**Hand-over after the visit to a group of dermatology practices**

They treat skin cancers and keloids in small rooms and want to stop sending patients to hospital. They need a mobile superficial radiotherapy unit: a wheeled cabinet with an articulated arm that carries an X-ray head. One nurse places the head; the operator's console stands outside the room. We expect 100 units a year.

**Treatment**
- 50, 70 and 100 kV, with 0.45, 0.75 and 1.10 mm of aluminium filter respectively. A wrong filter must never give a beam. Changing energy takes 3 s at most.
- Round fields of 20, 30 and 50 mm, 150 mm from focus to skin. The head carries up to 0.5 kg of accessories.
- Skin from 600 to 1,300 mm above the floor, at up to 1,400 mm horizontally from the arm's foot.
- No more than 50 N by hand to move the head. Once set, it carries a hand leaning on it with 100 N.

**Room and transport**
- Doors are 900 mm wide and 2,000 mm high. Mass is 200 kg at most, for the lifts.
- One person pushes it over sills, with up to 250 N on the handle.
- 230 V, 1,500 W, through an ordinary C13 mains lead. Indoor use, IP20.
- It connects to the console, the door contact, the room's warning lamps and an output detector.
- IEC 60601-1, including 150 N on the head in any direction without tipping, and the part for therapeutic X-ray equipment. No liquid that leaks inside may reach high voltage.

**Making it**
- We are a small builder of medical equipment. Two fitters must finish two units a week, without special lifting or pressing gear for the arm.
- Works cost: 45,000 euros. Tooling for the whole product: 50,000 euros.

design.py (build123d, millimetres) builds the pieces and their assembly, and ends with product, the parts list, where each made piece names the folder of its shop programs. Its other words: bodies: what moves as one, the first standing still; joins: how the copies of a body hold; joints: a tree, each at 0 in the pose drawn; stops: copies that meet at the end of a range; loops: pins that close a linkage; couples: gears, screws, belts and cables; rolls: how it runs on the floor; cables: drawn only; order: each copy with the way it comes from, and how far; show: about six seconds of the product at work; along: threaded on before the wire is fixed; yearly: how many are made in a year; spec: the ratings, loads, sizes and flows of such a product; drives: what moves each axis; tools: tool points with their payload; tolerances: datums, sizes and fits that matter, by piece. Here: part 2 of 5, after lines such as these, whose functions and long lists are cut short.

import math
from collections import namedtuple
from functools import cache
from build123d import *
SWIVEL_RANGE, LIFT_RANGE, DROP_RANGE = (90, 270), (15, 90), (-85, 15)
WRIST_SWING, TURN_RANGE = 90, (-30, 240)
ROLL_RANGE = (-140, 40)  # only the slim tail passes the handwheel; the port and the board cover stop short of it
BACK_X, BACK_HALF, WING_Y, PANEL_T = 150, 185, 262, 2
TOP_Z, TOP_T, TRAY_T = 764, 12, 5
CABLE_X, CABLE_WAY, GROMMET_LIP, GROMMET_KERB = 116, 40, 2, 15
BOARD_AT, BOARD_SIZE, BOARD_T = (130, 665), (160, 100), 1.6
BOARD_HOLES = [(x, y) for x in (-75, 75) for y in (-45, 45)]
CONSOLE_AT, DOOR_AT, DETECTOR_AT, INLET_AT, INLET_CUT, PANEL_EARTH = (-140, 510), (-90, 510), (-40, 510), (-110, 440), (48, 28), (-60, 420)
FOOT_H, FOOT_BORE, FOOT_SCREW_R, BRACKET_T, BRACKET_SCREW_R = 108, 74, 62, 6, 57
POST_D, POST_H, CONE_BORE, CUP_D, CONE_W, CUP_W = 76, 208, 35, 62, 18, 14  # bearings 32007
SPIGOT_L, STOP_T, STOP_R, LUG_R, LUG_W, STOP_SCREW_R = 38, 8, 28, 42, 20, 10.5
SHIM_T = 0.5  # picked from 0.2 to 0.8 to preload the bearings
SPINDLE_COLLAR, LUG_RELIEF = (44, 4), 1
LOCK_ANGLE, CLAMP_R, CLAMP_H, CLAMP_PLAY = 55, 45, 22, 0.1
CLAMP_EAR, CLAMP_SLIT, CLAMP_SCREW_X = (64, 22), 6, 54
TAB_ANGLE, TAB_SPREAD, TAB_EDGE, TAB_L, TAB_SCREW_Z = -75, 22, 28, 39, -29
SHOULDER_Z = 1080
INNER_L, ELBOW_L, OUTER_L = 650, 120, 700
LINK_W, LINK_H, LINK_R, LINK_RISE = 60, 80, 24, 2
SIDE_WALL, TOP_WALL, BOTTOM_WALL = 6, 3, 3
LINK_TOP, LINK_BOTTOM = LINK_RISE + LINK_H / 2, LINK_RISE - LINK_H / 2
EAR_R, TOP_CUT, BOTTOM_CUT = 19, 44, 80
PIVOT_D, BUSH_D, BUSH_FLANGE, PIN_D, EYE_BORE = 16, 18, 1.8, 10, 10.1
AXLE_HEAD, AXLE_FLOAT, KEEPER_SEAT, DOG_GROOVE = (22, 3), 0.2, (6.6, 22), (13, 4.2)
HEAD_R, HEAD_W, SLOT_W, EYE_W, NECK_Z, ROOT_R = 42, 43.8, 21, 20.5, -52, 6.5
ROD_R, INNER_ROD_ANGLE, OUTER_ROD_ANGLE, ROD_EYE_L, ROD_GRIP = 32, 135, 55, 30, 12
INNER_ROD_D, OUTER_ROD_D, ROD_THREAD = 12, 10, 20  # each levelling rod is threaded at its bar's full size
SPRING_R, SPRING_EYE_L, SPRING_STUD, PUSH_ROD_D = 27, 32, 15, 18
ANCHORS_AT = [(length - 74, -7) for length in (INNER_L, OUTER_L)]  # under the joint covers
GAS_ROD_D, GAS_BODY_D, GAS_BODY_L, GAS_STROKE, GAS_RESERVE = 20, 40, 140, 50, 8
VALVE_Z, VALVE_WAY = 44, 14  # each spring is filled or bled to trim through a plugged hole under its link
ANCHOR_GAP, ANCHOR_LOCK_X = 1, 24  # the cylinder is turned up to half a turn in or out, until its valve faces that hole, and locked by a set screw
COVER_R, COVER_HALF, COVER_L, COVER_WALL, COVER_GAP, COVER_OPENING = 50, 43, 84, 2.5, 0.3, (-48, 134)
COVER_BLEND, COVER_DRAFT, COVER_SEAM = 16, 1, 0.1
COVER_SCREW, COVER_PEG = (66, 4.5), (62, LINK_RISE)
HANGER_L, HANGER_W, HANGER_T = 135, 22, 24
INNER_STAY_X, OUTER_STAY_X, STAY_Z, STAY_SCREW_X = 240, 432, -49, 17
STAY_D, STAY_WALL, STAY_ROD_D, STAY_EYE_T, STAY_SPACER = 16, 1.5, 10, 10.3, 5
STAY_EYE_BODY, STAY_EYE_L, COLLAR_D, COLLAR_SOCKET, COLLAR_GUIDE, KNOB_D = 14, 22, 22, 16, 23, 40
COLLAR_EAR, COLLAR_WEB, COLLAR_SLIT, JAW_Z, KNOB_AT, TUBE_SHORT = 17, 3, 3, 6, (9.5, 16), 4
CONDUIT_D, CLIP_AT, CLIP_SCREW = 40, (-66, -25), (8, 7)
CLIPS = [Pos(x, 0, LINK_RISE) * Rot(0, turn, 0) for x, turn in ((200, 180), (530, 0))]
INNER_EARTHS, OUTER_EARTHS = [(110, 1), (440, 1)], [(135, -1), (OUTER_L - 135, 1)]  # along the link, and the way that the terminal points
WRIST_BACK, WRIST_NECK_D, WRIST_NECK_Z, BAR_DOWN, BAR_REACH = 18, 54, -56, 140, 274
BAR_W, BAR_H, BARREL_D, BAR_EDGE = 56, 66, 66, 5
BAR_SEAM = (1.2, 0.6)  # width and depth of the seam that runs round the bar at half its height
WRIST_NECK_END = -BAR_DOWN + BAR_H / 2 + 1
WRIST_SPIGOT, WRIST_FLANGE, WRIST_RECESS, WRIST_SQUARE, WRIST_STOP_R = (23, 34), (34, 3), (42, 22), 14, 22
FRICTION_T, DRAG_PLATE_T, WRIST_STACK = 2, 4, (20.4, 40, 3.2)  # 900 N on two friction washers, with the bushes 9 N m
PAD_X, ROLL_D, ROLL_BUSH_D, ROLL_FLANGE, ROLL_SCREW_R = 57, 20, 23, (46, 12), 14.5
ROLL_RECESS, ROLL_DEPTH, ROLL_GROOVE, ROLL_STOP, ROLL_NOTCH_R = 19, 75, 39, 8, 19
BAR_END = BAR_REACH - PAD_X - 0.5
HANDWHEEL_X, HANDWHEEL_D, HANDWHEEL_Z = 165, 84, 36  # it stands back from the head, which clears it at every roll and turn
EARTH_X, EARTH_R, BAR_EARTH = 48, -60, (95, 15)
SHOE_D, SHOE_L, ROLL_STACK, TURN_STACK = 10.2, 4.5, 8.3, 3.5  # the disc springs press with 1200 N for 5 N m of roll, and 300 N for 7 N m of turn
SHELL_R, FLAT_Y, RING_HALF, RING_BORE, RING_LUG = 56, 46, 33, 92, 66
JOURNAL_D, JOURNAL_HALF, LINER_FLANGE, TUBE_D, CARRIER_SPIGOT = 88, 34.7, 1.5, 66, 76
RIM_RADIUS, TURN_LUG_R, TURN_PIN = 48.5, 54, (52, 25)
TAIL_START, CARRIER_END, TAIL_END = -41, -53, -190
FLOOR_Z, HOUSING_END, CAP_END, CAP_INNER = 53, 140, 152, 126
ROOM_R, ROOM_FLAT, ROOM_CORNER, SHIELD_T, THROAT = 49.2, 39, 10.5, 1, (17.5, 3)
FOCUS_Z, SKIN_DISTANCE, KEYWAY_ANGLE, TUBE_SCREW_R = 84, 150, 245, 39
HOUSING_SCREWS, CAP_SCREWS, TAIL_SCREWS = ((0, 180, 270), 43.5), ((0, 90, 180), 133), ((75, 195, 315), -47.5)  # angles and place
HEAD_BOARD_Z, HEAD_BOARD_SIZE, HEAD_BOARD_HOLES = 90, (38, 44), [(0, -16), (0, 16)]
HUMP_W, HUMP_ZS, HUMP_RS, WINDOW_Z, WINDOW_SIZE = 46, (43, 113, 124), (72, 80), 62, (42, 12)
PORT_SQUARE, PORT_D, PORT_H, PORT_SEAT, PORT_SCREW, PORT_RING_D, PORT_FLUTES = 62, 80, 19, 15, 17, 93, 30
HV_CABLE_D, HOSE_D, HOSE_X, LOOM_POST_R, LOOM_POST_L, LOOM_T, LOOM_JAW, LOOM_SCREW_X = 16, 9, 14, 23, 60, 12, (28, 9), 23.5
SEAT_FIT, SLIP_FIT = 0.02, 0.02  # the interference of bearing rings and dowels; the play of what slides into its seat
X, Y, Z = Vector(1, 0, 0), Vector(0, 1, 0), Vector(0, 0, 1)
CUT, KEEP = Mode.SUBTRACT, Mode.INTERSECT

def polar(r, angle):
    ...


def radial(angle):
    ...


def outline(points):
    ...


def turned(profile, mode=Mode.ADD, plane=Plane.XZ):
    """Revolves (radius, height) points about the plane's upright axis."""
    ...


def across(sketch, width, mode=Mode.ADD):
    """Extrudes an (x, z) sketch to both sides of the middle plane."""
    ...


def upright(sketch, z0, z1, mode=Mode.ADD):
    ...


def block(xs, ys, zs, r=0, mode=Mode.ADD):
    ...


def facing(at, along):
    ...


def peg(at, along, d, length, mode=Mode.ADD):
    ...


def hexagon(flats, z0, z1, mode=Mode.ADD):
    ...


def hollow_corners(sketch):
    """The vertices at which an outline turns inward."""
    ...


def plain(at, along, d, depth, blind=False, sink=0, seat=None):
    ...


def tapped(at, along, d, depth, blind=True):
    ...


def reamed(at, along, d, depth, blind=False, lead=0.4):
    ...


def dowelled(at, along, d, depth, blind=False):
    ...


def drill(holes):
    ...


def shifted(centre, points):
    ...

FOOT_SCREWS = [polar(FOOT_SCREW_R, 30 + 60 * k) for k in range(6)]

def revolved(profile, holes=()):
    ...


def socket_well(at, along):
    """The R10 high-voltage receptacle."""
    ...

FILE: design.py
def make_inlet():
    """IEC 60320 C14, with filter, fuses and switch."""
    w, h = (size / 2 - 0.2 for size in INLET_CUT)
    with BuildPart() as inlet:
        block((-w - 2, w + 2), (-h - 2, h + 2), (0, 3), 2)
        block((-w, w), (-h, h), (-PANEL_T, 0), 1)
        block((-w - 1, w + 1), (-h - 1, h + 1), (-40, -PANEL_T), 1)
        upright(outline([(-20, -8), (4, -8), (4, 3), (-1, 8), (-15, 8), (-20, 3)]), -14, 3, CUT)
        block((9, 20), (-9, 9), (3, 6), 1)
    return inlet.part


def board(size, holes):
    with BuildPart() as part:
        block((-size[0] / 2, size[0] / 2), (-size[1] / 2, size[1] / 2), (0, BOARD_T))
        drill([plain((*p, BOARD_T), -Z, 3.2, BOARD_T) for p in holes])
    return part.part


def make_control_board():
    return board(BOARD_SIZE, BOARD_HOLES)


# ================================================================ swivel
BRACKET_SCREWS = [polar(BRACKET_SCREW_R, 45 + 90 * k) for k in range(4)]
FOOT = [(FOOT_BORE / 2, LUG_RELIEF, -1), (LUG_R + 4, LUG_RELIEF), (LUG_R + 4, 0), (93, 0, -1), (93, 26, -2), (80, 26), (80, 47, -3), (69, 47), (69, FOOT_H, -1), (FOOT_BORE / 2, FOOT_H, -0.6)]
FOOT_HOLES = [*(tapped((*p, 0), Z, 10, 22) for p in FOOT_SCREWS), *(tapped((*p, FOOT_H), -Z, 5, 12) for p in BRACKET_SCREWS)]
POST_BORE, CUP_SEAT_R, CONE_TOP = 54, CUP_D / 2 - SEAT_FIT, POST_H - SPINDLE_COLLAR[1]
POST_SEAT_R = FOOT_BORE / 2 + 0.03  # a shrink fit: the post drops to its shoulder in the foot at 100 C
POST = [(CUP_SEAT_R, LUG_RELIEF, -0.6), (POST_SEAT_R, LUG_RELIEF, -1), (POST_SEAT_R, FOOT_H), (POST_D / 2, FOOT_H), (POST_D / 2, POST_H - 1, -0.6), (CUP_SEAT_R, POST_H - 1, -0.6),
        (CUP_SEAT_R, CONE_TOP - CONE_W), (POST_BORE / 2, CONE_TOP - CONE_W), (POST_BORE / 2, CONE_W), (CUP_SEAT_R, CONE_W)]
CLAMP_Z, TAB_WAYS = POST_H + 1, [TAB_ANGLE - TAB_SPREAD, TAB_ANGLE + TAB_SPREAD]
POST_HOLES = [tapped(radial(LOCK_ANGLE + a) * (POST_D / 2) + Z * (CLAMP_Z + TAB_SCREW_Z), -radial(LOCK_ANGLE + a), 8, 11.5, blind=False) for a in TAB_WAYS]
STOP_SCREWS, STOP_DOWELS = ([polar(STOP_SCREW_R, a) for a in (first, first + 180)] for first in (90, 0))
# The upper cone is pressed up to the collar. The lower one slides, so that the shim sets the preload; the spigot slides to the collar and is pinned.
SPINDLE_SEAT, SPINDLE_SLIDE, SPINDLE_WAIST = (CONE_BORE + SEAT_FIT) / 2, (CONE_BORE - SLIP_FIT) / 2, CONE_BORE / 2 - 0.3
SPINDLE = [(0, SHIM_T), (SPINDLE_SLIDE, SHIM_T, -1), (SPINDLE_SLIDE, CONE_W + 1), (SPINDLE_WAIST, CONE_W + 3), (SPINDLE_WAIST, CONE_TOP - CONE_W - 3), (SPINDLE_SEAT, CONE_TOP - CONE_W - 1),
           (SPINDLE_SEAT, CONE_TOP), (SPINDLE_COLLAR[0] / 2, CONE_TOP), (SPINDLE_COLLAR[0] / 2, POST_H), (SPINDLE_SLIDE, POST_H), (SPINDLE_SLIDE, POST_H + SPIGOT_L, -1), (0, POST_H + SPIGOT_L)]
SPINDLE_HOLES = [*(tapped((*p, SHIM_T), Z, 8, 15) for p in STOP_SCREWS), *(dowelled((*p, SHIM_T), Z, 8, 12, blind=True) for p in STOP_DOWELS),
                 reamed((0, -CONE_BORE / 2, POST_H + SPIGOT_L / 2), Y, 8, CONE_BORE)]
STOP_DISC_HOLES = [*(plain((*p, 0), -Z, 8.5, STOP_T) for p in STOP_SCREWS), *(reamed((*p, 0), -Z, 8, STOP_T) for p in STOP_DOWELS)]
GLAND_D = 50


def make_swivel_foot():
    return revolved(FOOT, FOOT_HOLES)


def make_post():
    return revolved(POST, POST_HOLES)


def make_spindle():
    return revolved(SPINDLE, SPINDLE_HOLES)


def make_bearing_cone():
    return revolved([(CONE_BORE / 2, 0, -1), (24, 0), (24, 3), (28.4, 4), (25.6, CONE_W - 1), (21, CONE_W), (CONE_BORE / 2, CONE_W, -0.5)])


def make_bearing_cup():
    return revolved([(28.45, CONE_W - CUP_W), (CUP_D / 2, CONE_W - CUP_W, -0.5), (CUP_D / 2, CONE_W, -1), (25.45, CONE_W)])


def make_stop_disc():
    with BuildPart() as disc:
        with BuildSketch(Plane.XY.offset(-STOP_T)):
            Circle(STOP_R)
            add(outline([(0, -LUG_W / 2), (LUG_R, -LUG_W / 2, 2), (LUG_R, LUG_W / 2, 2), (0, LUG_W / 2)]))
        extrude(amount=STOP_T)
        drill(STOP_DISC_HOLES)
    return disc.part


def make_swivel_shim():
    with BuildPart() as shim:
        peg((0, 0, 0), Z, CONE_BORE - 1, SHIM_T)
        drill([plain((*p, 0), Z, 9, SHIM_T) for p in STOP_SCREWS + STOP_DOWELS])
    return shim.part


CLAMP_BORE, CLAMP_JAW, LEVER_STUD = POST_D + CLAMP_PLAY, CLAMP_EAR[1] - CLAMP_SLIT / 2, 40
CLAMP_HOLES = [plain((CLAMP_SCREW_X, CLAMP_EAR[1], CLAMP_H / 2), -Y, 9, CLAMP_JAW), tapped((CLAMP_SCREW_X, -CLAMP_EAR[1], CLAMP_H / 2), Y, 8, CLAMP_JAW, blind=False),
               *(plain(radial(a) * CLAMP_R + Z * TAB_SCREW_Z, -radial(a), 8.5, CLAMP_R - CLAMP_BORE / 2 + 0.3) for a in TAB_WAYS)]


def make_swivel_clamp():
    """A slit band round the shoulder's neck, with a tab that is screwed to the post. 6 N m on the lever draw it shut with 4 kN, and it holds 120 N m."""
    corner = CLAMP_R / math.cos(math.radians(TAB_SPREAD))
    with BuildPart() as clamp:
        with BuildSketch(Plane.XY.offset(-TAB_L)) as plan:
            Circle(CLAMP_R)
            add(outline([(0, 0), polar(CLAMP_R, TAB_WAYS[0] - 2 * TAB_SPREAD), polar(corner, TAB_WAYS[0] - TAB_SPREAD), polar(corner, TAB_ANGLE),
                         polar(CLAMP_R / math.cos(math.radians(30)), TAB_WAYS[1] + 30)]))  # a flat under each screw
            add(outline([(0, -CLAMP_EAR[1]), (CLAMP_EAR[0], -CLAMP_EAR[1], 2), (CLAMP_EAR[0], CLAMP_EAR[1], 2), (0, CLAMP_EAR[1])]))
            fillet([v for v in hollow_corners(plan.sketch_local) if v.X > 0], 10.1)
            Circle(CLAMP_BORE / 2, mode=CUT)
        extrude(amount=TAB_L + CLAMP_H)
        with Locations(Rot(0, 0, TAB_ANGLE) * Pos(TAB_EDGE, 0, 0)):
            Box(4 * CLAMP_R, 4 * CLAMP_R, TAB_L, align=(Align.MAX, Align.CENTER, Align.MAX), mode=CUT)
        block((0, 2 * CLAMP_R), (-CLAMP_EAR[1] - 2, CLAMP_R), (-TAB_L, 0), mode=CUT)
        block((0, 2 * CLAMP_R), (-CLAMP_SLIT / 2, CLAMP_SLIT / 2), (0, CLAMP_H), mode=CUT)
        drill(CLAMP_HOLES)
    return clamp.part


def make_swivel_lever():
    with BuildPart() as lever:
        turned([(0, -LEVER_STUD), (4, -LEVER_STUD, -0.6), (4, 0), (7, 0), (7, 7), (10, 7), (10, 29, 4), (0, 29)])
        across(outline([(0, 13), (70, 27, 3), (70, 36, 3), (0, 27)]), 11)
    return lever.part


def make_conduit_bracket():
    with BuildPart() as bracket:
        with BuildSketch() as plan:
            Circle(69)
            with Locations((CABLE_X / 2, 0)):
                SlotCenterToCenter(CABLE_X, GLAND_D + 18)
            fillet(hollow_corners(plan.sketch_local), 15)
            Circle(POST_D / 2 + 0.5, mode=CUT)
            with Locations((CABLE_X, 0)):
                Circle(GLAND_D / 2 + 0.25, mode=CUT)
            with Locations(*BRACKET_SCREWS):
                Circle(3, mode=CUT)
        extrude(amount=BRACKET_T)
    return bracket.part


def make_conduit_gland():
    r = CONDUIT_D / 2 + 0.5
    return revolved([(r, -BRACKET_T - 7), (GLAND_D / 2, -BRACKET_T - 7), (GLAND_D / 2, 0), (29, 0), (29, 7, -1), (26, 7), (26, 26, 2), (r, 26)])


def make_gland_nut():
    with BuildPart() as nut:
        hexagon(60, 0, 6)
        Hole(GLAND_D / 2)
    return nut.part


# ================================================================ knuckles
INNER_ROD_PIN, OUTER_ROD_PIN, SPRING_PIN = polar(ROD_R, INNER_ROD_ANGLE), polar(ROD_R, OUTER_ROD_ANGLE), (0, -SPRING_R)
SHOULDER_END = TOP_Z + POST_H - SHOULDER_Z


def cheek_hole(at, d):
    return (dowelled if d == PIN_D else reamed)((at[0], HEAD_W / 2, at[1]), -Y, d, HEAD_W)


CHEEK_Y = (HEAD_W + SLOT_W) / 4


def keeper_hole(x, side=1):
    """From the top of a cheek down to its pivot, for a set screw."""
    return tapped((x, side * CHEEK_Y, HEAD_R), -Z, 6, HEAD_R - DOG_GROOVE[0] / 2, blind=False)._replace(seat=KEEPER_SEAT)


SHOULDER_HOLES = [cheek_hole((0, 0), PIVOT_D), cheek_hole(INNER_ROD_PIN, PIN_D), cheek_hole(SPRING_PIN, PIN_D), keeper_hole(0, 1), keeper_hole(0, -1),
                  reamed((0, -POST_D / 2, SHOULDER_END + SPIGOT_L / 2), Y, 8, POST_D)]
SHOULDER_SLOT = -39


def make_shoulder_knuckle():
    root = 24.5
    with BuildPart() as knuckle:
        with BuildSketch(Plane.XZ) as side:
            Circle(HEAD_R)
            add(outline([(-root, 0), (-root, NECK_Z), (-root - ROOT_R - 0.05, NECK_Z), (-root - ROOT_R - 0.05, NECK_Z - 5), (root + ROOT_R + 0.05, NECK_Z - 5), (root + ROOT_R + 0.05, NECK_Z), (root, NECK_Z), (root, 0)]))
            fillet(hollow_corners(side.sketch_local), ROOT_R)
        extrude(amount=HEAD_W / 2, both=True)
        turned([(0, NECK_Z), (POST_D / 2, NECK_Z), (POST_D / 2, SHOULDER_END), (CONE_BORE / 2, SHOULDER_END, -0.5), (CONE_BORE / 2, SHOULDER_END + SPIGOT_L + 2), (0, SHOULDER_END + SPIGOT_L + 2)])
        block((-HEAD_R, HEAD_R), (-SLOT_W / 2, SLOT_W / 2), (SHOULDER_SLOT, HEAD_R), mode=CUT)
        drill(SHOULDER_HOLES)
    return knuckle.part


ELBOW_PIVOTS = [(-ELBOW_L / 2, 0), (ELBOW_L / 2, 0)]
ELBOW_PINS = [*shifted(ELBOW_PIVOTS[0], [INNER_ROD_PIN]), *shifted(ELBOW_PIVOTS[1], [OUTER_ROD_PIN, SPRING_PIN])]
ELBOW_HOLES = [*(cheek_hole(p, PIVOT_D) for p in ELBOW_PIVOTS), *(cheek_hole(p, PIN_D) for p in ELBOW_PINS), *(keeper_hole(x) for x, _ in ELBOW_PIVOTS),
               reamed((0, HANGER_T / 2, -HANGER_L), -Y, 8, HANGER_T)]
HANGER_STEP = -56


def make_elbow_block():
    with BuildPart() as part:
        with BuildSketch(Plane.XZ) as side:
            with Locations(*ELBOW_PIVOTS):
                Circle(HEAD_R)
            with Locations((0, -7)):
                Rectangle(ELBOW_L, 42)
            with Locations((0, -HANGER_L / 2 - 5)):
                SlotCenterToCenter(HANGER_L - 10, HANGER_W, rotation=90)
            fillet(hollow_corners(side.sketch_local), ROOT_R)
        extrude(amount=HEAD_W / 2, both=True)
        for y in (HANGER_T / 2, -HEAD_W):
            block((-HANGER_W, HANGER_W), (y, y + HEAD_W - HANGER_T / 2), (-2 * HANGER_L, HANGER_STEP), mode=CUT)
        with BuildSketch(Plane.XY.offset(-HEAD_R)):
            with Locations((-ELBOW_L / 2 - 62, 0), (ELBOW_L / 2 + 39, 0)):
                SlotCenterToCenter(100, SLOT_W)
        extrude(amount=2 * HEAD_R, mode=CUT)
        drill(ELBOW_HOLES)
    return part.part


WRIST_PIN_Z = WRIST_NECK_END + 22
WRIST_HOLES = [cheek_hole((0, 0), PIVOT_D), cheek_hole(OUTER_ROD_PIN, PIN_D), keeper_hole(0),
               dowelled((-WRIST_BACK - WRIST_STOP_R, 0, WRIST_NECK_END), Z, 5, 12.5, blind=True),
               reamed((-WRIST_BACK - WRIST_NECK_D / 2, 0, WRIST_PIN_Z), X, 6, WRIST_NECK_D)]
WRIST_SLOT = -12


def make_wrist_knuckle():
    root, r, depth = -20, WRIST_SPIGOT[0] / 2, WRIST_SPIGOT[1] + 2
    with BuildPart() as knuckle:
        with BuildSketch(Plane.XZ) as side:
            Circle(HEAD_R)
            add(outline([(root, 0), (root, WRIST_NECK_Z), (root - ROOT_R - 1, WRIST_NECK_Z), (root - ROOT_R - 1, WRIST_NECK_Z - 3), (-WRIST_BACK + 10, WRIST_NECK_Z - 3), (-WRIST_BACK + 10, WRIST_NECK_Z), (root + 30, WRIST_NECK_Z), polar(HEAD_R, -44), (0, 0)]))
            fillet([v for v in hollow_corners(side.sketch_local) if v.X < root + 1], ROOT_R)
        extrude(amount=HEAD_W / 2, both=True)
        turned([(0, WRIST_NECK_Z), (WRIST_NECK_D / 2, WRIST_NECK_Z), (WRIST_NECK_D / 2, WRIST_NECK_END), (r, WRIST_NECK_END, -0.5), (r, WRIST_NECK_END + depth), (0, WRIST_NECK_END + depth)],
               plane=Plane.XZ.shift_origin((-WRIST_BACK, 0, 0)))
        block((-HEAD_R, HEAD_R), (-SLOT_W / 2, SLOT_W / 2), (WRIST_SLOT, HEAD_R), mode=CUT)
        drill(WRIST_HOLES)
    return knuckle.part


# ================================================================ links
def link_corners(half, z0, z1, r):
    return [(-half, z0, r), (half, z0, r), (half, z1, r), (-half, z1, r)]


# The link's extrusion, in (y, z).
LINK_SECTION = link_corners(LINK_W / 2, LINK_BOTTOM, LINK_TOP, LINK_R)
LINK_ROOM = link_corners(LINK_W / 2 - SIDE_WALL, LINK_BOTTOM + BOTTOM_WALL, LINK_TOP - TOP_WALL, 17)


def link_side(length):
    """The link seen from the side, with an ear at each end."""
    end = [(BOTTOM_CUT, LINK_BOTTOM - 1), (BOTTOM_CUT, -EAR_R, 8.5), (-EAR_R, -EAR_R, EAR_R), (-EAR_R, EAR_R, EAR_R), (TOP_CUT, EAR_R, 8.5), (TOP_CUT, LINK_TOP + 1)]
    return outline(end + [(length - p[0], *p[1:]) for p in end[::-1]])


def link_holes(length, anchor, stay_x, earths, clips=()):
    ends = lambda x: (x, length - x)
    return [*(reamed((x, LINK_W / 2, 0), -Y, BUSH_D, LINK_W) for x in ends(0)),
            dowelled((anchor[0], LINK_W / 2, anchor[1]), -Y, PIN_D, LINK_W), plain((anchor[0] - VALVE_Z, 0, LINK_BOTTOM), Z, VALVE_WAY, BOTTOM_WALL),
            *(tapped((x, -LINK_W / 2, LINK_RISE), Y, 4, SIDE_WALL, blind=False) for x, _ in earths),
            *(plain((x, side * LINK_W / 2, COVER_PEG[1]), -Y * side, 4.2, SIDE_WALL) for x in ends(COVER_PEG[0]) for side in (1, -1)),
            *(tapped((x, y, LINK_TOP), -Z, 3, TOP_WALL, blind=False) for x in ends(COVER_SCREW[0]) for y in (-COVER_SCREW[1], COVER_SCREW[1])),
            *(plain((stay_x + x, 0, LINK_BOTTOM), Z, 7, BOTTOM_WALL) for x in (-STAY_SCREW_X, STAY_SCREW_X)),
            *(tapped((clip * Pos(x, -LINK_W / 2, CLIP_SCREW[1])).position, Y, 5, SIDE_WALL, blind=False) for clip in clips for x in (-CLIP_SCREW[0], CLIP_SCREW[0]))]


INNER_LINK_HOLES, OUTER_LINK_HOLES = link_holes(INNER_L, ANCHORS_AT[0], INNER_STAY_X, INNER_EARTHS, CLIPS), link_holes(OUTER_L, ANCHORS_AT[1], OUTER_STAY_X, OUTER_EARTHS)


def link(length, holes):
    with BuildPart() as part:
        extrude(Plane.YZ.offset(-EAR_R - 1) * (outline(LINK_SECTION) - outline(LINK_ROOM)), length + 2 * EAR_R + 2, dir=X)
        across(link_side(length), LINK_W + 2, KEEP)
        drill(holes)
    return part.part


def make_inner_link():
    return link(INNER_L, INNER_LINK_HOLES)


def make_outer_link():
    return link(OUTER_L, OUTER_LINK_HOLES)


# Elbow and wrist hang on headed axles that run through both cheeks, with an end washer and a set screw.
AXLE_L, AXLE_R = LINK_W + 2 * AXLE_FLOAT, (PIVOT_D - SLIP_FIT) / 2
PIVOT_AXLE = [(0, 0), (AXLE_R, 0, -0.8), (AXLE_R, AXLE_L), (AXLE_HEAD[0] / 2, AXLE_L), (AXLE_HEAD[0] / 2, AXLE_L + AXLE_HEAD[1], -0.6), (0, AXLE_L + AXLE_HEAD[1])]
PIVOT_AXLE_HOLES = [tapped((0, 0, 0), Z, 6, 12)]


def make_pivot_axle():
    return revolved(PIVOT_AXLE, PIVOT_AXLE_HOLES)


# At the shoulder the push rod swings through the axis, and its thrust all but cancels the levelling rod's pull: two pins, each locked by a dog screw in its groove.
PIVOT_PIN_L, PIVOT_PIN_R = 19, PIVOT_D / 2 + 0.015
PIN_GROOVE = [CHEEK_Y - LINK_W / 2 + PIVOT_PIN_L + side * DOG_GROOVE[1] / 2 for side in (-1, 1)]
PIVOT_PIN = [(0, 0), (PIVOT_PIN_R, 0, -0.4), (PIVOT_PIN_R, PIN_GROOVE[0]), (DOG_GROOVE[0] / 2, PIN_GROOVE[0]), (DOG_GROOVE[0] / 2, PIN_GROOVE[1]), (PIVOT_PIN_R, PIN_GROOVE[1]),
             (PIVOT_PIN_R, PIVOT_PIN_L, -0.6), (0, PIVOT_PIN_L)]
PIVOT_PIN_HOLES = [tapped((0, 0, PIVOT_PIN_L), -Z, 6, 8)]  # for a puller


def make_pivot_pin():
    return revolved(PIVOT_PIN, PIVOT_PIN_HOLES)


BUSH_R = PIVOT_D / 2 + 0.045
PIVOT_BUSH = [(BUSH_R, -BUSH_FLANGE, -0.4), (12, -BUSH_FLANGE), (12, 0), (BUSH_D / 2 + 0.02, 0), (BUSH_D / 2 + 0.02, SIDE_WALL, -0.3), (BUSH_R, SIDE_WALL, -0.3)]


def make_pivot_bush():
    return revolved(PIVOT_BUSH)


# Pivot bushes, eyes and anchors are assembled with MoS2 grease, and the swivel's bearings are packed with it
def eye_holes(width, length, thread, screwed_in):
    return [reamed((0, width / 2, 0), -Y, EYE_BORE, width), tapped((length, 0, 0), -X, thread, screwed_in + 3)]


ANCHOR_W, ANCHOR_L = LINK_W - 2 * SIDE_WALL - 1, SPRING_EYE_L - ANCHOR_GAP
ROD_EYE_HOLES, SPRING_EYE_HOLES = eye_holes(EYE_W, ROD_EYE_L, OUTER_ROD_D, ROD_GRIP), eye_holes(EYE_W, SPRING_EYE_L, INNER_ROD_D, SPRING_STUD)
ANCHOR_HOLES = [tapped((ANCHOR_LOCK_X, ANCHOR_W / 2, 0), -Y, 6, ANCHOR_W / 2 - 6, blind=False), *eye_holes(ANCHOR_W, ANCHOR_L, 14, SPRING_STUD - ANCHOR_GAP)]


def eye(r, length, half, width, holes):
    touch = math.degrees(math.atan2(half, length) + math.acos(r / math.hypot(length, half)))
    with BuildPart() as part:
        with BuildSketch(Plane.XZ):
            with BuildLine():
                ThreePointArc(polar(r, touch), (-r, 0), polar(r, -touch))
                Polyline(polar(r, -touch), (length, -half), (length, half), polar(r, touch))
            make_face()
        extrude(amount=width / 2, both=True)
        drill(holes)
    return part.part


def make_rod_eye():
    return eye(9, ROD_EYE_L, 7, EYE_W, ROD_EYE_HOLES)


def make_spring_eye():
    return eye(10, SPRING_EYE_L, 8, EYE_W, SPRING_EYE_HOLES)


def make_spring_anchor():
    return eye(12, ANCHOR_L, 12, ANCHOR_W, ANCHOR_HOLES)


# The inner rod ends in the same M12 eyes as the springs' push rods, the outer one in the smaller rod eyes
INNER_ROD_START, OUTER_ROD_START = SPRING_EYE_L - SPRING_STUD, ROD_EYE_L - ROD_GRIP
INNER_ROD, OUTER_ROD = (INNER_L, INNER_ROD_D, INNER_ROD_START), (OUTER_L, OUTER_ROD_D, OUTER_ROD_START)


def levelling_rod(length, d, start):
    end = [(0, start), (d / 2, start, -d / 10)]
    return end + [(p[0], length - p[1], *p[2:]) for p in end[::-1]]


def make_inner_levelling_rod():
    return revolved(levelling_rod(*INNER_ROD))


def make_outer_levelling_rod():
    return revolved(levelling_rod(*OUTER_ROD))


def on_link(pivot, angle, point):
    """A point of a link, in the arm's plane."""
    return Vector(pivot) + Vector(point).rotate(Axis.Z, angle)


def spring_length(anchor, angle):
    return (on_link((0, 0), angle, anchor) - Vector(SPRING_PIN)).length


# With its link at the upper stop a gas spring still has GAS_RESERVE of its stroke to go. It is pinned empty, when its rod slides to any length, and then filled.
CYLINDER_END = SPRING_EYE_L + GAS_BODY_L
PUSH_ENDS = [round(spring_length(anchor, limits[1])) + GAS_RESERVE - CYLINDER_END - GAS_STROKE for anchor, limits in zip(ANCHORS_AT, (LIFT_RANGE, DROP_RANGE))]
PUSH_RELIEF = 2.6


def make_gas_cylinder():
    r, bore = GAS_BODY_D / 2, GAS_ROD_D / 2 + 0.05
    return revolved([(0, SPRING_EYE_L - SPRING_STUD), (7, SPRING_EYE_L - SPRING_STUD, -0.8), (7, SPRING_EYE_L), (r, SPRING_EYE_L, 3), (r, CYLINDER_END, 3), (bore, CYLINDER_END), (bore, 52), (0, 52)],
                    [plain((-r, 0, VALVE_Z), X, 6, 4, blind=True)])


def make_gas_rod():
    return revolved([(0, -SPRING_STUD), (7, -SPRING_STUD, -0.8), (7, 0), (GAS_ROD_D / 2, 0), (GAS_ROD_D / 2, GAS_STROKE + 45), (0, GAS_STROKE + 45)])


def make_valve_plug():
    return revolved([(0, -1), (VALVE_WAY / 2 + 1.5, -1, 0.5), (VALVE_WAY / 2 + 1.5, 0), (VALVE_WAY / 2, 0), (VALVE_WAY / 2, BOTTOM_WALL + 1, -0.6), (0, BOTTOM_WALL + 1)])


def push_rod(end):
    tip, neck, r = SPRING_EYE_L - SPRING_STUD, SPRING_EYE_L - PUSH_RELIEF, PUSH_ROD_D / 2
    return [(0, tip), (6, tip, -1.2), (6, neck), (4.7, neck), (4.7, SPRING_EYE_L), (r, SPRING_EYE_L, -0.4), (r, end, -0.4), (0, end)]


def push_rod_holes(end):
    return [tapped((0, 0, end), -Z, 14, SPRING_STUD + 3)]


def make_inner_push_rod():
    return revolved(push_rod(PUSH_ENDS[0]), push_rod_holes(PUSH_ENDS[0]))


def make_outer_push_rod():
    return revolved(push_rod(PUSH_ENDS[1]), push_rod_holes(PUSH_ENDS[1]))


def sleeve_section(wall):
    """It lies on the link's top and clears its other sides; the flats have draft."""
    half, r, slope = LINK_W / 2 + COVER_GAP + wall, LINK_R + COVER_GAP + wall, math.tan(math.radians(COVER_DRAFT))
    z0, z1, near, far = LINK_BOTTOM - 2 * COVER_GAP - wall, LINK_TOP + wall, r * slope, (2 * half - r) * slope
    return outline([(-half, z0 - far, r), (half, z0 + near, r), (half, z1 - near, r), (-half, z1 + far, r)])


@cache
def cover_skin(inset):
    """The +y half of a joint cover as a solid: a domed round on the pivot that flows into a sleeve on the link."""
    r, half = COVER_R - inset, COVER_HALF - inset
    with BuildPart() as skin:
        with BuildSketch() as section:
            with BuildLine():
                for y in (half, -half):
                    Bezier((r, 0), (r, 0.65 * y), (0.8 * r, y), (0, y))
                Line((0, half), (0, -half))
            make_face()
        revolve(axis=Axis.Y)
        extrude(Plane.YZ * sleeve_section(COVER_WALL - inset), COVER_L + 5, dir=X)
        fillet([e for e in skin.edges().filter_by(GeomType.BSPLINE) if 5 < e.center().X < r + 10 and e.bounding_box().size.Y < 1.85 * half], COVER_BLEND + inset)
        split(bisect_by=Plane((COVER_L + inset, 0, 0), z_dir=radial(2 * COVER_DRAFT)), keep=Keep.BOTTOM)
        split(bisect_by=Plane.XZ.offset(inset - COVER_SEAM), keep=Keep.BOTTOM)
    return skin.part


COVER_SEAT = LINK_TOP + COVER_WALL + 0.05
COVER_HOLES = [plain((*COVER_SCREW, COVER_SEAT), -Z, 3.4, COVER_WALL + 0.5)]


@cache
def joint_cover(drilled=True):
    start, end = COVER_OPENING
    opening = outline([(0, 0), *(polar(70, 270 - start - (end - start) * k / 6) for k in range(7))])
    with BuildPart() as cover:
        add(cover_skin(0))
        add(cover_skin(COVER_WALL), mode=CUT)
        loft([Plane.XZ.offset(-HEAD_W / 2 - 1) * opening, Plane.XZ * Face(opening.outer_wire().offset_2d(1.2, Kind.INTERSECTION))], ruled=True, mode=CUT)
        with Locations(facing((COVER_PEG[0], LINK_W / 2 + 1, COVER_PEG[1]), -Y)):
            Cone(2.05, 1.9, 6, align=(Align.CENTER, Align.CENTER, Align.MIN))
        if drilled:
            drill(COVER_HOLES)
    return cover.part


def make_joint_cover_left():
    return joint_cover()


def make_joint_cover_right():
    with BuildPart() as cover:
        mirror(joint_cover(), Plane.XZ)
    return cover.part

def make_conduit_clip():
    y, z = CLIP_AT
    with BuildPart() as clip:
        with BuildSketch(Plane.YZ):
            with Locations(CLIP_AT):
                Circle(CONDUIT_D / 2 + 5)
            add(outline([(-LINK_W / 2, -14), (-LINK_W / 2, 14), (-LINK_W / 2 - 5, 14, 2), (-LINK_W / 2 - 5, 0, 2), (y, z + 22), (y, z)]))
            with Locations(CLIP_AT):
                Circle(CONDUIT_D / 2 + 1, mode=CUT)
        extrude(amount=14, both=True)
        drill([plain((x, -LINK_W / 2 - 5, CLIP_SCREW[1]), Y, 5.5, 5) for x in (-CLIP_SCREW[0], CLIP_SCREW[0])])
    return clip.part


# ================================================================ stays
def inner_stay_length(angle):
    return (on_link(ELBOW_PIVOTS[0], angle, (INNER_STAY_X - INNER_L, STAY_Z)) + Y * HANGER_L).length


def outer_stay_length(angle):
    return (on_link(ELBOW_PIVOTS[1], angle, (OUTER_STAY_X, STAY_Z)) + Y * HANGER_L).length


# Shut, the rod's eye meets the collar; drawn out, the piston on the rod does. These are the links' hard stops.
INNER_STAY = sorted(round(inner_stay_length(a), 1) for a in LIFT_RANGE)
OUTER_STAY = sorted(round(outer_stay_length(a), 1) for a in DROP_RANGE)


def collar_at(stay):
    return stay[0] - STAY_EYE_L - COLLAR_GUIDE


def rod_end(stay):
    return stay[1] - collar_at(stay)


STAY_EYE = [(0, -9), (STAY_D / 2, -9, 4), (STAY_D / 2, STAY_EYE_BODY), (STAY_D / 2 - STAY_WALL - 0.1, STAY_EYE_BODY), (STAY_D / 2 - STAY_WALL - 0.1, STAY_EYE_L, -0.5), (0, STAY_EYE_L)]
STAY_EYE_HOLES = [reamed((0, STAY_EYE_T / 2, 0), -Y, 8, STAY_EYE_T), tapped((0, 0, STAY_EYE_L), -Z, 6, 12)]
STAY_FLAT, STUD_L, STUD_RELIEF = 9, 9, 2
PISTON = [(0, 0), (6.3, 0, -0.3), (6.3, STUD_L + 1, -0.8), (0, STUD_L + 1)]
PISTON_HOLES = [tapped((0, 0, 0), Z, 6, STUD_L + 1, blind=False)]
COLLAR_JAW, TUBE_THREAD = (COLLAR_D - COLLAR_SLIT) / 2, COLLAR_SOCKET - TUBE_SHORT + 2
COLLAR_HOLES = [tapped((0, 0, -COLLAR_SOCKET), Z, STAY_D, COLLAR_SOCKET - 2)._replace(point=0), reamed((0, 0, COLLAR_GUIDE), -Z, STAY_ROD_D + 0.05, COLLAR_GUIDE, lead=0.3),
                plain((KNOB_AT[0], -COLLAR_D / 2, KNOB_AT[1]), Y, 6.6, COLLAR_JAW), tapped((KNOB_AT[0], COLLAR_D / 2, KNOB_AT[1]), -Y, 6, COLLAR_JAW, blind=False)]
STAY_SPACER_RING = [(4.1, 0), (7, 0, -0.4), (7, STAY_SPACER, -0.4), (4.1, STAY_SPACER)]
STAY_FOOT, STAY_BOLT_L, HANGER_BOLT_L = 6, 40, 55
STAY_BRACKET_HOLES = [reamed((0, HANGER_T / 2, STAY_Z), -Y, 8, HANGER_T), *(plain((x, 0, LINK_BOTTOM), -Z, 5.5, STAY_FOOT) for x in (-STAY_SCREW_X, STAY_SCREW_X))]


def make_stay_eye():
    with BuildPart() as part:
        turned(STAY_EYE)
        for y in (STAY_EYE_T / 2, -STAY_EYE_T / 2 - 5):
            block((-STAY_D, STAY_D), (y, y + 5), (-10, STAY_FLAT), mode=CUT)
        drill(STAY_EYE_HOLES)
    return part.part


def stay_tube(stay):
    r, end = STAY_D / 2, collar_at(stay) - TUBE_SHORT
    return [(r - STAY_WALL, STAY_EYE_BODY), (r, STAY_EYE_BODY), (r, end, -0.7), (r - STAY_WALL, end)]


def make_inner_stay_tube():
    return revolved(stay_tube(INNER_STAY))


def make_outer_stay_tube():
    return revolved(stay_tube(OUTER_STAY))


def stay_rod(stay):
    r, end = STAY_ROD_D / 2, rod_end(stay)
    stud = lambda z, out: [(0, z + out * STUD_L), (3, z + out * STUD_L, -0.7), (3, z + out * STUD_RELIEF), (2.2, z + out * STUD_RELIEF), (2.2, z), (r, z, -0.4)]
    return stud(STAY_EYE_L, -1) + stud(end, 1)[::-1]


def make_inner_stay_rod():
    return revolved(stay_rod(INNER_STAY))


def make_outer_stay_rod():
    return revolved(stay_rod(OUTER_STAY))


def make_stay_piston():
    return revolved(PISTON, PISTON_HOLES)


def make_stay_collar():
    """Screwed on the tube. Two slits free a jaw that hinges on a thin web: 2 N m on the knob grip the rod with 1300 N, more than the arm's weight asks without its spring."""
    r = COLLAR_D / 2
    with BuildPart() as collar:
        upright(outline([(-r, -r, r), (COLLAR_EAR, -r, 2), (COLLAR_EAR, r, 2), (-r, r, r)]), -COLLAR_SOCKET, COLLAR_GUIDE)
        block((-r, -STAY_ROD_D / 2 - COLLAR_WEB), (-r, r), (JAW_Z, COLLAR_GUIDE), mode=CUT)
        block((-r, COLLAR_EAR), (-r, COLLAR_SLIT / 2), (JAW_Z, JAW_Z + COLLAR_SLIT), mode=CUT)
        block((0, COLLAR_EAR), (-COLLAR_SLIT / 2, COLLAR_SLIT / 2), (JAW_Z, COLLAR_GUIDE), mode=CUT)
        drill(COLLAR_HOLES)
    return collar.part


def make_stay_spacer():
    return revolved(STAY_SPACER_RING)


def make_stay_bracket():
    z, x = LINK_BOTTOM - STAY_FOOT, STAY_SCREW_X + 7
    with BuildPart() as bracket:
        across(outline([(-x, LINK_BOTTOM), (-x, z, 2), (-8, z, 4.2), (-8, STAY_Z - 8, 8), (8, STAY_Z - 8, 8), (8, z, 4.2), (x, z, 2), (x, LINK_BOTTOM)]), HANGER_T)
        drill(STAY_BRACKET_HOLES)
    return bracket.part


KNOB_STUD = 20


def make_stay_knob():
    with BuildPart() as knob:
        turned([(0, -KNOB_STUD), (3, -KNOB_STUD, -0.6), (3, 0), (7, 0), (7, 5), (KNOB_D / 2, 7), (KNOB_D / 2, 17, 3), (0, 17)])
        for k in range(5):
            peg((*polar(KNOB_D / 2 + 4, 72 * k), 4), Z, 16, 14, CUT)
    return knob.part


def make_shoulder_screw(length):
    with BuildPart() as screw:
        turned([(0, -length - 11), (3, -length - 11, -0.6), (3, -length), (3.98, -length), (3.98, 0), (6.5, 0), (6.5, 5.5, -0.5), (0, 5.5)])
        hexagon(4, 2.5, 6, CUT)
    return screw.part


def make_rivet_nut():
    return revolved([(2.7, 0), (3.5, 0), (3.5, 9, -0.3), (2.5, 9), (2.5, BOTTOM_WALL), (2.7, BOTTOM_WALL)])


# ================================================================ wrist
# The bar turns on two bushes, and disc springs squeeze it between two friction washers: one under the spindle's flange, one on a plate that slides on its square.
FLANGE_Z, CEILING_Z, WRIST_JOURNAL = BAR_H / 2 + 1 - WRIST_FLANGE[1], WRIST_RECESS[1] - BAR_H / 2, ROLL_D / 2 - 0.025
DRAG_PLATE_Z = CEILING_Z - FRICTION_T - DRAG_PLATE_T
WRIST_FOOT, SQUARE_END, WRIST_SPIGOT_R = DRAG_PLATE_Z - WRIST_STACK[2], CEILING_Z - 1, (WRIST_SPIGOT[0] - SLIP_FIT) / 2
WRIST_SPINDLE = [(0, WRIST_FOOT), (WRIST_JOURNAL, WRIST_FOOT, -0.6), (WRIST_JOURNAL, FLANGE_Z), (WRIST_FLANGE[0] / 2, FLANGE_Z), (WRIST_FLANGE[0] / 2, BAR_H / 2 + 1), (WRIST_SPIGOT_R, BAR_H / 2 + 1),
                 (WRIST_SPIGOT_R, BAR_H / 2 + 1 + WRIST_SPIGOT[1], -0.8), (0, BAR_H / 2 + 1 + WRIST_SPIGOT[1])]
WRIST_SPINDLE_HOLES = [tapped((0, 0, WRIST_FOOT), Z, 8, 16), reamed((-WRIST_SPIGOT[0] / 2, 0, WRIST_PIN_Z + BAR_DOWN), X, 6, WRIST_SPIGOT[0])]
WRIST_WASHER = [(4.25, -3), (12, -3, -0.5), (12, 0), (4.25, 0)]
DRAG_PLATE, PLATE_SQUARE = [(WRIST_SQUARE / 2, 0), (WRIST_FLANGE[0] / 2, 0, -0.3), (WRIST_FLANGE[0] / 2, DRAG_PLATE_T, -0.3), (WRIST_SQUARE / 2, DRAG_PLATE_T)], WRIST_SQUARE + 0.06
BARREL_CAP = [(0, -6), (29, -6, 1), (29, 0), (WRIST_RECESS[0] / 2 - 0.1, 0), (WRIST_RECESS[0] / 2 - 0.1, 6, -0.6), (18, 6), (18, -1), (0, -1)]
BARREL_SCREWS = [(0, -24), (0, 24)]
BARREL_CAP_HOLES = [plain((*p, -6), Z, 3.4, 6, sink=6.9) for p in BARREL_SCREWS]


def make_wrist_spindle():
    with BuildPart() as spindle:
        turned(WRIST_SPINDLE)
        with BuildSketch(Plane.XY.offset(WRIST_FOOT)):
            Circle(ROLL_D)
            Rectangle(WRIST_SQUARE, WRIST_SQUARE, mode=CUT)
        extrude(amount=SQUARE_END - WRIST_FOOT, mode=CUT)
        drill(WRIST_SPINDLE_HOLES)
    return spindle.part


def make_wrist_washer():
    return revolved(WRIST_WASHER)


def make_wrist_drag_plate():
    with BuildPart() as plate:
        turned(DRAG_PLATE)
        with BuildSketch():
            Rectangle(PLATE_SQUARE, PLATE_SQUARE)
        extrude(amount=DRAG_PLATE_T, mode=CUT)
    return plate.part


def make_barrel_cap():
    return revolved(BARREL_CAP, BARREL_CAP_HOLES)


def shoe_blank(r):
    lip = math.sqrt(r ** 2 - SHOE_D ** 2 / 4) - r
    return [(0, lip), (SHOE_D / 2, lip), (SHOE_D / 2, SHOE_L, -0.3), (0, SHOE_L)]


def shoe(r):
    """Hollowed to the radius of its shaft, which lies along x: it bears on its whole face from new."""
    with BuildPart() as part:
        turned(shoe_blank(r))
        peg((-SHOE_D, 0, -r), X, 2 * r, 2 * SHOE_D, CUT)
    return part.part


def make_drag_shoe():
    return shoe(JOURNAL_D / 2)


def make_roll_shoe():
    return shoe(ROLL_JOURNAL)


def drag_holes(at, along, threaded, depth):
    """The thread for the setting screw, and the shoe's guide beyond it."""
    thread = tapped(at, along, 12, threaded)
    return [thread, plain(at, along, thread.pilot, depth)]


def on_roll(z):
    """From the ring's pad along the roll shaft, to x along the bar."""
    return BAR_REACH - PAD_X - z


FLANGE_ROOM, FLANGE_FLOOR, BAR_HOLLOW, STOP_GROOVE = WRIST_FLANGE[0] + 0.6, FLANGE_Z - FRICTION_T, (20, 170), (6, 6)
BAR_HOLES = [tapped((HANDWHEEL_X, 0, BAR_H / 2), -Z, 10, 23, blind=False), tapped((on_roll(ROLL_GROOVE), 0, -BAR_H / 2), Z, 6, 22, blind=False),
             tapped((on_roll(ROLL_STOP), 0, -BAR_H / 2), Z, 6, 10, blind=False), *drag_holes((HANDWHEEL_X, 0, -BAR_H / 2), Z, 13, 23),
             *(tapped((*p, -BAR_H / 2), Z, 3, 8) for p in BARREL_SCREWS),
             tapped((EARTH_X, 0, -BAR_H / 2), Z, 4, 10), tapped((BAR_EARTH[0], -BAR_W / 2, BAR_EARTH[1]), Y, 4, 10), plain((BAR_END, 0, 0), -X, *BAR_HOLLOW, blind=True)]


def bar_plan(inset=0):
    with BuildSketch() as plan:
        Circle(BARREL_D / 2 - inset)
        Rectangle(BAR_END, BAR_W - 2 * inset, align=(Align.MIN, Align.CENTER))
        fillet(hollow_corners(plan.sketch_local), 16 + inset)
    return plan.sketch


def make_wrist_bar():
    h = BAR_H / 2
    swing = WRIST_SWING - math.degrees(0.5 / WRIST_STOP_R)
    with BuildPart() as bar:
        upright(bar_plan(), -h, h)
        fillet([e for e in bar.edges() if abs(abs(e.center().Z) - h) < 0.1 and e.center().X < BAR_END - 1], BAR_EDGE)
        upright(bar_plan(-1) - bar_plan(BAR_SEAM[1]), -BAR_SEAM[0] / 2, BAR_SEAM[0] / 2, CUT)
        turned([(0, h), (FLANGE_ROOM / 2, h), (FLANGE_ROOM / 2, FLANGE_FLOOR), (ROLL_BUSH_D / 2, FLANGE_FLOOR, -0.5), (ROLL_BUSH_D / 2, CEILING_Z, -0.5),
                (WRIST_RECESS[0] / 2, CEILING_Z), (WRIST_RECESS[0] / 2, 0.5 - h), (WRIST_RECESS[0] / 2 + 0.5, -h), (0, -h)], CUT)
        with BuildSketch(Plane.XY.offset(h)):
            SlotArc(Edge.make_three_point_arc(*(polar(WRIST_STOP_R, 180 + a) for a in (-swing, 0, swing))), STOP_GROOVE[0])
        extrude(amount=-STOP_GROOVE[1], mode=CUT)
        peg((BAR_END, 0, 0), -X, ROLL_FLANGE[0] + 1, ROLL_RECESS, CUT)
        peg((BAR_END, 0, 0), -X, ROLL_BUSH_D, ROLL_DEPTH + 1, CUT)
        drill(BAR_HOLES + [plain((BAR_END - ROLL_RECESS, 0, 0), -X, ROLL_BUSH_D, 1, sink=ROLL_BUSH_D + 1)])
    return bar.part


ROLL_SCREWS = [polar(ROLL_SCREW_R, 45 + 90 * k) for k in range(4)]
ROLL_JOURNAL = ROLL_D / 2 - 0.025
ROLL_SHAFT = [(0, -2), (5.98, -2, -0.4), (5.98, 0), (ROLL_FLANGE[0] / 2, 0), (ROLL_FLANGE[0] / 2, ROLL_FLANGE[1], -0.5), (ROLL_JOURNAL, ROLL_FLANGE[1]),
              (ROLL_JOURNAL, ROLL_GROOVE - 2.1), (7.5, ROLL_GROOVE - 2.1), (7.5, ROLL_GROOVE + 2.1), (ROLL_JOURNAL, ROLL_GROOVE + 2.1), (ROLL_JOURNAL, ROLL_DEPTH, -1), (0, ROLL_DEPTH)]
ROLL_SHAFT_HOLES = [plain((*p, 0), Z, 5.5, ROLL_FLANGE[1]) for p in ROLL_SCREWS]


def lugged(r, lug_r, middle, half):
    """A rim of radius r with a lug out to lug_r, half degrees to each side of middle."""
    with BuildSketch() as rim:
        Circle(lug_r)
        add(outline([(0, 0), *(polar(3 * lug_r, middle + half * k / 2) for k in range(-2, 3))]), mode=KEEP)
        Circle(r)
        fillet(hollow_corners(rim.sketch_local), 2.1)
    return rim.sketch


def make_roll_shaft():
    r = ROLL_FLANGE[0] / 2
    with BuildPart() as shaft:
        turned(ROLL_SHAFT)
        with BuildSketch():
            Circle(r + 1)
            add(lugged(ROLL_NOTCH_R, r, 90 + sum(ROLL_RANGE) / 2, 180 - (ROLL_RANGE[1] - ROLL_RANGE[0]) / 2 - math.degrees(math.asin(2 / (ROLL_NOTCH_R + 2)))), mode=CUT)
        extrude(amount=ROLL_FLANGE[1], mode=CUT)
        drill(ROLL_SHAFT_HOLES)
    return shaft.part


def make_roll_bush():
    return revolved([(ROLL_D / 2, 0), (ROLL_BUSH_D / 2, 0, -0.4), (ROLL_BUSH_D / 2, 15, -0.4), (ROLL_D / 2, 15)])


HANDWHEEL = [(0, 0), (12, 0, -1), (12, 22), (HANDWHEEL_D / 2, 22, 8), (HANDWHEEL_D / 2, 44, 12), (0, 44)]
HANDWHEEL_HOLES, HANDWHEEL_DISH = [tapped((0, 0, 0), Z, 10, 26)], (12, 32, 6)


def make_handwheel():
    inner, outer, depth = HANDWHEEL_DISH
    with BuildPart() as wheel:
        turned(HANDWHEEL)
        turned([(inner, 21), (outer, 21), (outer, 22 + depth), (inner, 22 + depth)], CUT)
        drill(HANDWHEEL_HOLES)
    return wheel.part


def make_earth_lug():
    with BuildPart() as lug:
        peg((0, 0, 0), Z, 10, 1)
        block((0, 12), (-3, 3), (0, 1))
        peg((10, 0, 4), X, 8, 20)
        Hole(2.15)
    return lug.part


# ================================================================ head
RING_HOLES = [*(tapped((PAD_X, *p), -X, 5, 13, blind=False) for p in ROLL_SCREWS), *drag_holes((-RING_LUG, 0, 0), X, 17, 21), tapped((EARTH_R, 0, -RING_HALF), Z, 4, 10),
              dowelled((*polar(*TURN_PIN), -RING_HALF), Z, 4, 9.5, blind=True)]


def make_head_ring():
    with BuildPart() as ring:
        with BuildSketch() as plan:
            Circle(SHELL_R)
            add(outline([(0, -BAR_W / 2), (PAD_X, -BAR_W / 2, 2), (PAD_X, BAR_W / 2, 2), (0, BAR_W / 2)]))
            add(outline([(0, -11), (-RING_LUG, -11, 3), (-RING_LUG, 11, 3), (0, 11)]))
            fillet(hollow_corners(plan.sketch_local), ROOT_R)
        extrude(amount=RING_HALF, both=True)
        Hole(RING_BORE / 2)
        chamfer([e for e in ring.edges().filter_by(GeomType.CIRCLE) if abs(e.radius - RING_BORE / 2) < 0.01], 0.5)
        peg((PAD_X, 0, 0), -X, 12, 2.5, CUT)
        drill(RING_HOLES)
    return ring.part


RING_LINER = [(JOURNAL_D / 2 + 0.1, -22), (RING_BORE / 2 + 0.03, -22, -0.5), (RING_BORE / 2 + 0.03, 0), (48, 0), (48, LINER_FLANGE), (JOURNAL_D / 2 + 0.1, LINER_FLANGE, -0.5)]


def make_ring_liner():
    return revolved(RING_LINER)


def around(screws, r):
    """Where radial screws stand, and the way out."""
    angles, z = screws
    return [(radial(a) * r + Z * z, radial(a)) for a in angles]


TUBE_SCREWS = [polar(TUBE_SCREW_R, 90 * k) for k in range(4)]
CARRIER = [(TUBE_D / 2, CARRIER_END, -0.8), (RIM_RADIUS, CARRIER_END, -0.6), (RIM_RADIUS, TAIL_START), (TURN_LUG_R, TAIL_START), (TURN_LUG_R, -JOURNAL_HALF), (JOURNAL_D / 2, -JOURNAL_HALF),
           (JOURNAL_D / 2, JOURNAL_HALF, -0.6), (CARRIER_SPIGOT / 2 - 0.03, JOURNAL_HALF), (CARRIER_SPIGOT / 2 - 0.03, FLOOR_Z - 1, -0.6), (TUBE_D / 2, FLOOR_Z - 1, -0.5)]
CARRIER_HOLES = [*(tapped((*p, CARRIER_END), Z, 4, 10) for p in TUBE_SCREWS), *(tapped(at, -out, 4, 5.2, blind=False) for at, out in around(HOUSING_SCREWS, CARRIER_SPIGOT / 2)),
                 *(tapped(at, -out, 3, 7) for at, out in around(TAIL_SCREWS, RIM_RADIUS))]
KEYWAY = (8, 40)


def make_tube_carrier():
    free = (TURN_RANGE[1] - TURN_RANGE[0]) / 2
    with BuildPart() as carrier:
        turned(CARRIER)
        with BuildSketch(Plane.XY.offset(TAIL_START)):
            Circle(TURN_LUG_R + 1)
            add(lugged(RIM_RADIUS, TURN_LUG_R, TURN_PIN[1] + 180 - sum(TURN_RANGE) / 2, 180 - free - math.degrees(math.asin(2 / TURN_PIN[0]))), mode=CUT)
        extrude(amount=-JOURNAL_HALF - TAIL_START, mode=CUT)
        with Locations(Rot(0, 0, KEYWAY_ANGLE)):  # the way for the signal cable
            Box(KEYWAY[1], KEYWAY[0], 2 * FLOOR_Z + 2, align=(Align.MIN, Align.CENTER, Align.CENTER), mode=CUT)
        drill(CARRIER_HOLES)
    return carrier.part


TUBE_REAR, BARB_R, TUBE_EARTH = -75, 26.5, polar(26.5, 45)
LOOM_POSTS, LOOM_Z = [(0, LOOM_POST_R), (0, -LOOM_POST_R)], TUBE_REAR - LOOM_POST_L


def make_xray_tube():
    r = TUBE_D / 2 - 0.1
    with BuildPart() as tube:
        turned([(0, TUBE_REAR), (r, TUBE_REAR, -1), (r, CARRIER_END - 6), (45, CARRIER_END - 6), (45, CARRIER_END), (r, CARRIER_END), (r, FLOOR_Z - 1, -1), (27, FLOOR_Z - 1), (27, 62, -1), (22.5, 62), (22.5, 102, -1), (0, 102)])
        socket_well((0, 0, TUBE_REAR), Z)
        peg((0, 22.5, FOCUS_Z), -Y, 18, 3, CUT)  # beryllium window
        for x in (-BARB_R, BARB_R):
            peg((x, 0, TUBE_REAR), -Z, 8, 18)
        peg((*TUBE_EARTH, TUBE_REAR), -Z, 5, 10)  # earth stud
        with Locations(Rot(0, 0, KEYWAY_ANGLE) * Pos(r, 0, CARRIER_END - 3)):  # an open notch: the signal cable stays when the tube comes out
            Box(20, KEYWAY[0], 6, align=(Align.MIN, Align.CENTER, Align.CENTER), mode=CUT)
        drill([plain((*p, CARRIER_END), -Z, 4.5, 6) for p in TUBE_SCREWS] + [plain((*p, TUBE_REAR), Z, 4, 9, blind=True) for p in LOOM_POSTS])
    return tube.part


LOOM_GAP = 0.3
LOOM_HOLES = [plain((0, LOOM_POST_R, 0), -Z, 5, LOOM_T), plain((LOOM_SCREW_X, LOOM_JAW[1], -LOOM_T / 2), -Y, 4.5, LOOM_JAW[1]), tapped((-LOOM_SCREW_X, LOOM_JAW[1], -LOOM_T / 2), -Y, 4, LOOM_JAW[1], blind=False)]


def make_loom_clamp():
    """One of two jaws on the high-voltage cable and the hoses; their pull and twist go into the tube's body, not into plug and spigots."""
    (x, y), top = LOOM_JAW, LOOM_POST_R + 5.5
    with BuildPart() as jaw:
        with BuildSketch():
            add(outline([(-x, LOOM_GAP), (x, LOOM_GAP), (x, y, 1), (HOSE_X, y, 4.2), (4, top, 4), (-4, top, 4), (-HOSE_X, y, 4.2), (-x, y, 1)]))
            Circle(HV_CABLE_D / 2, mode=CUT)
            with Locations((HOSE_X, 0), (-HOSE_X, 0)):
                Circle(HOSE_D / 2, mode=CUT)
        extrude(amount=-LOOM_T)
        drill(LOOM_HOLES)
    return jaw.part


TAIL_R, TAIL_NECK, TAIL_WALL, CUFF_D, CUFF_L = 52, 30, 3.4, 46, 16
TAIL = [(TAIL_R - TAIL_WALL, TAIL_START, -0.5), (TAIL_R, TAIL_START, -0.5), (TAIL_R, -70, 60), (TAIL_NECK, TAIL_END + 20, 40), (TAIL_NECK, TAIL_END, 3),
        (CUFF_D / 2 + 0.05, TAIL_END, -1), (CUFF_D / 2 + 0.05, TAIL_END + CUFF_L), (TAIL_NECK - TAIL_WALL, TAIL_END + 20), (TAIL_R - TAIL_WALL, -70, 57)]
TAIL_HOLES = [plain(at, -out, 3.4, TAIL_WALL, sink=6.9) for at, out in around(TAIL_SCREWS, TAIL_R)]


def make_rear_cover():
    return revolved(TAIL, TAIL_HOLES)


def make_conduit_cuff():
    r = CONDUIT_D / 2 + 0.3
    return revolved([(r, -12), (CUFF_D / 2, -12, 1), (CUFF_D / 2 + 3, 0), (CUFF_D / 2, 0), (CUFF_D / 2, CUFF_L), (CUFF_D / 2 + 0.8, CUFF_L + 1), (CUFF_D / 2 - 1, CUFF_L + 4), (r, CUFF_L + 4)])


def d_shape(r, flat, corner):
    with BuildSketch() as shape:
        Circle(r)
        with Locations((0, flat)):
            Rectangle(2 * r, r, align=(Align.CENTER, Align.MIN), mode=CUT)
        fillet([v for v in shape.vertices() if abs(v.Y - flat) < 0.01], corner)
    return shape.sketch


def on_shell(screws):
    """Radial places on the housing, whose top is flat."""
    return [(Vector(0, FLAT_Y, at.Z) if out.Y > 0.99 else at, out) for at, out in around(screws, SHELL_R)]


PORT_SCREWS, PORT_PILOT = [(x, y) for x in (-PORT_SCREW, PORT_SCREW) for y in (-PORT_SCREW, PORT_SCREW)], 30
PORT_BORE, PILOT_L, PORT_LEAD = 26, 3, (0, FLAT_Y, FOCUS_Z - 23)
THROAT_Y = FLAT_Y - PILOT_L - THROAT[1]
HOUSING_HOLES = [*(plain(at, -out, 4.5, SHELL_R - CARRIER_SPIGOT / 2, seat=(8, 6.5)) for at, out in around(HOUSING_SCREWS, SHELL_R)),
                 *(plain(at, -out, 3.4, 7, sink=6.9) for at, out in on_shell(CAP_SCREWS)),
                 *(tapped((x, FLAT_Y, FOCUS_Z + z), -Y, 4, FLAT_Y - ROOM_FLAT, blind=False) for x, z in PORT_SCREWS),
                 *(tapped((0, -SHELL_R, HEAD_BOARD_Z + z), Y, 3, SHELL_R - ROOM_R, blind=False) for _, z in HEAD_BOARD_HOLES), plain(PORT_LEAD, -Y, 4, FLAT_Y - ROOM_FLAT)]


def make_front_housing():
    with BuildPart() as housing:
        upright(d_shape(SHELL_R, FLAT_Y, 6), JOURNAL_HALF, HOUSING_END)
        upright(d_shape(ROOM_R, ROOM_FLAT, ROOM_CORNER), FLOOR_Z, HOUSING_END, CUT)
        drill([plain((0, 0, JOURNAL_HALF), Z, CARRIER_SPIGOT, FLOOR_Z - JOURNAL_HALF, sink=CARRIER_SPIGOT + 1), plain((0, FLAT_Y, FOCUS_Z), -Y, PORT_BORE, FLAT_Y - ROOM_FLAT),
               plain((0, FLAT_Y, FOCUS_Z), -Y, PORT_PILOT, FLAT_Y - THROAT_Y, blind=True, sink=PORT_PILOT + 1)._replace(point=0)])
        with BuildSketch(Plane.XZ.offset(ROOM_FLAT)):
            with Locations((0, WINDOW_Z)):
                SlotOverall(*WINDOW_SIZE)
        extrude(amount=SHELL_R, mode=CUT)
        drill(HOUSING_HOLES)
    return housing.part


def lining(inset):
    return d_shape(ROOM_R - inset, ROOM_FLAT - inset, ROOM_CORNER - inset)
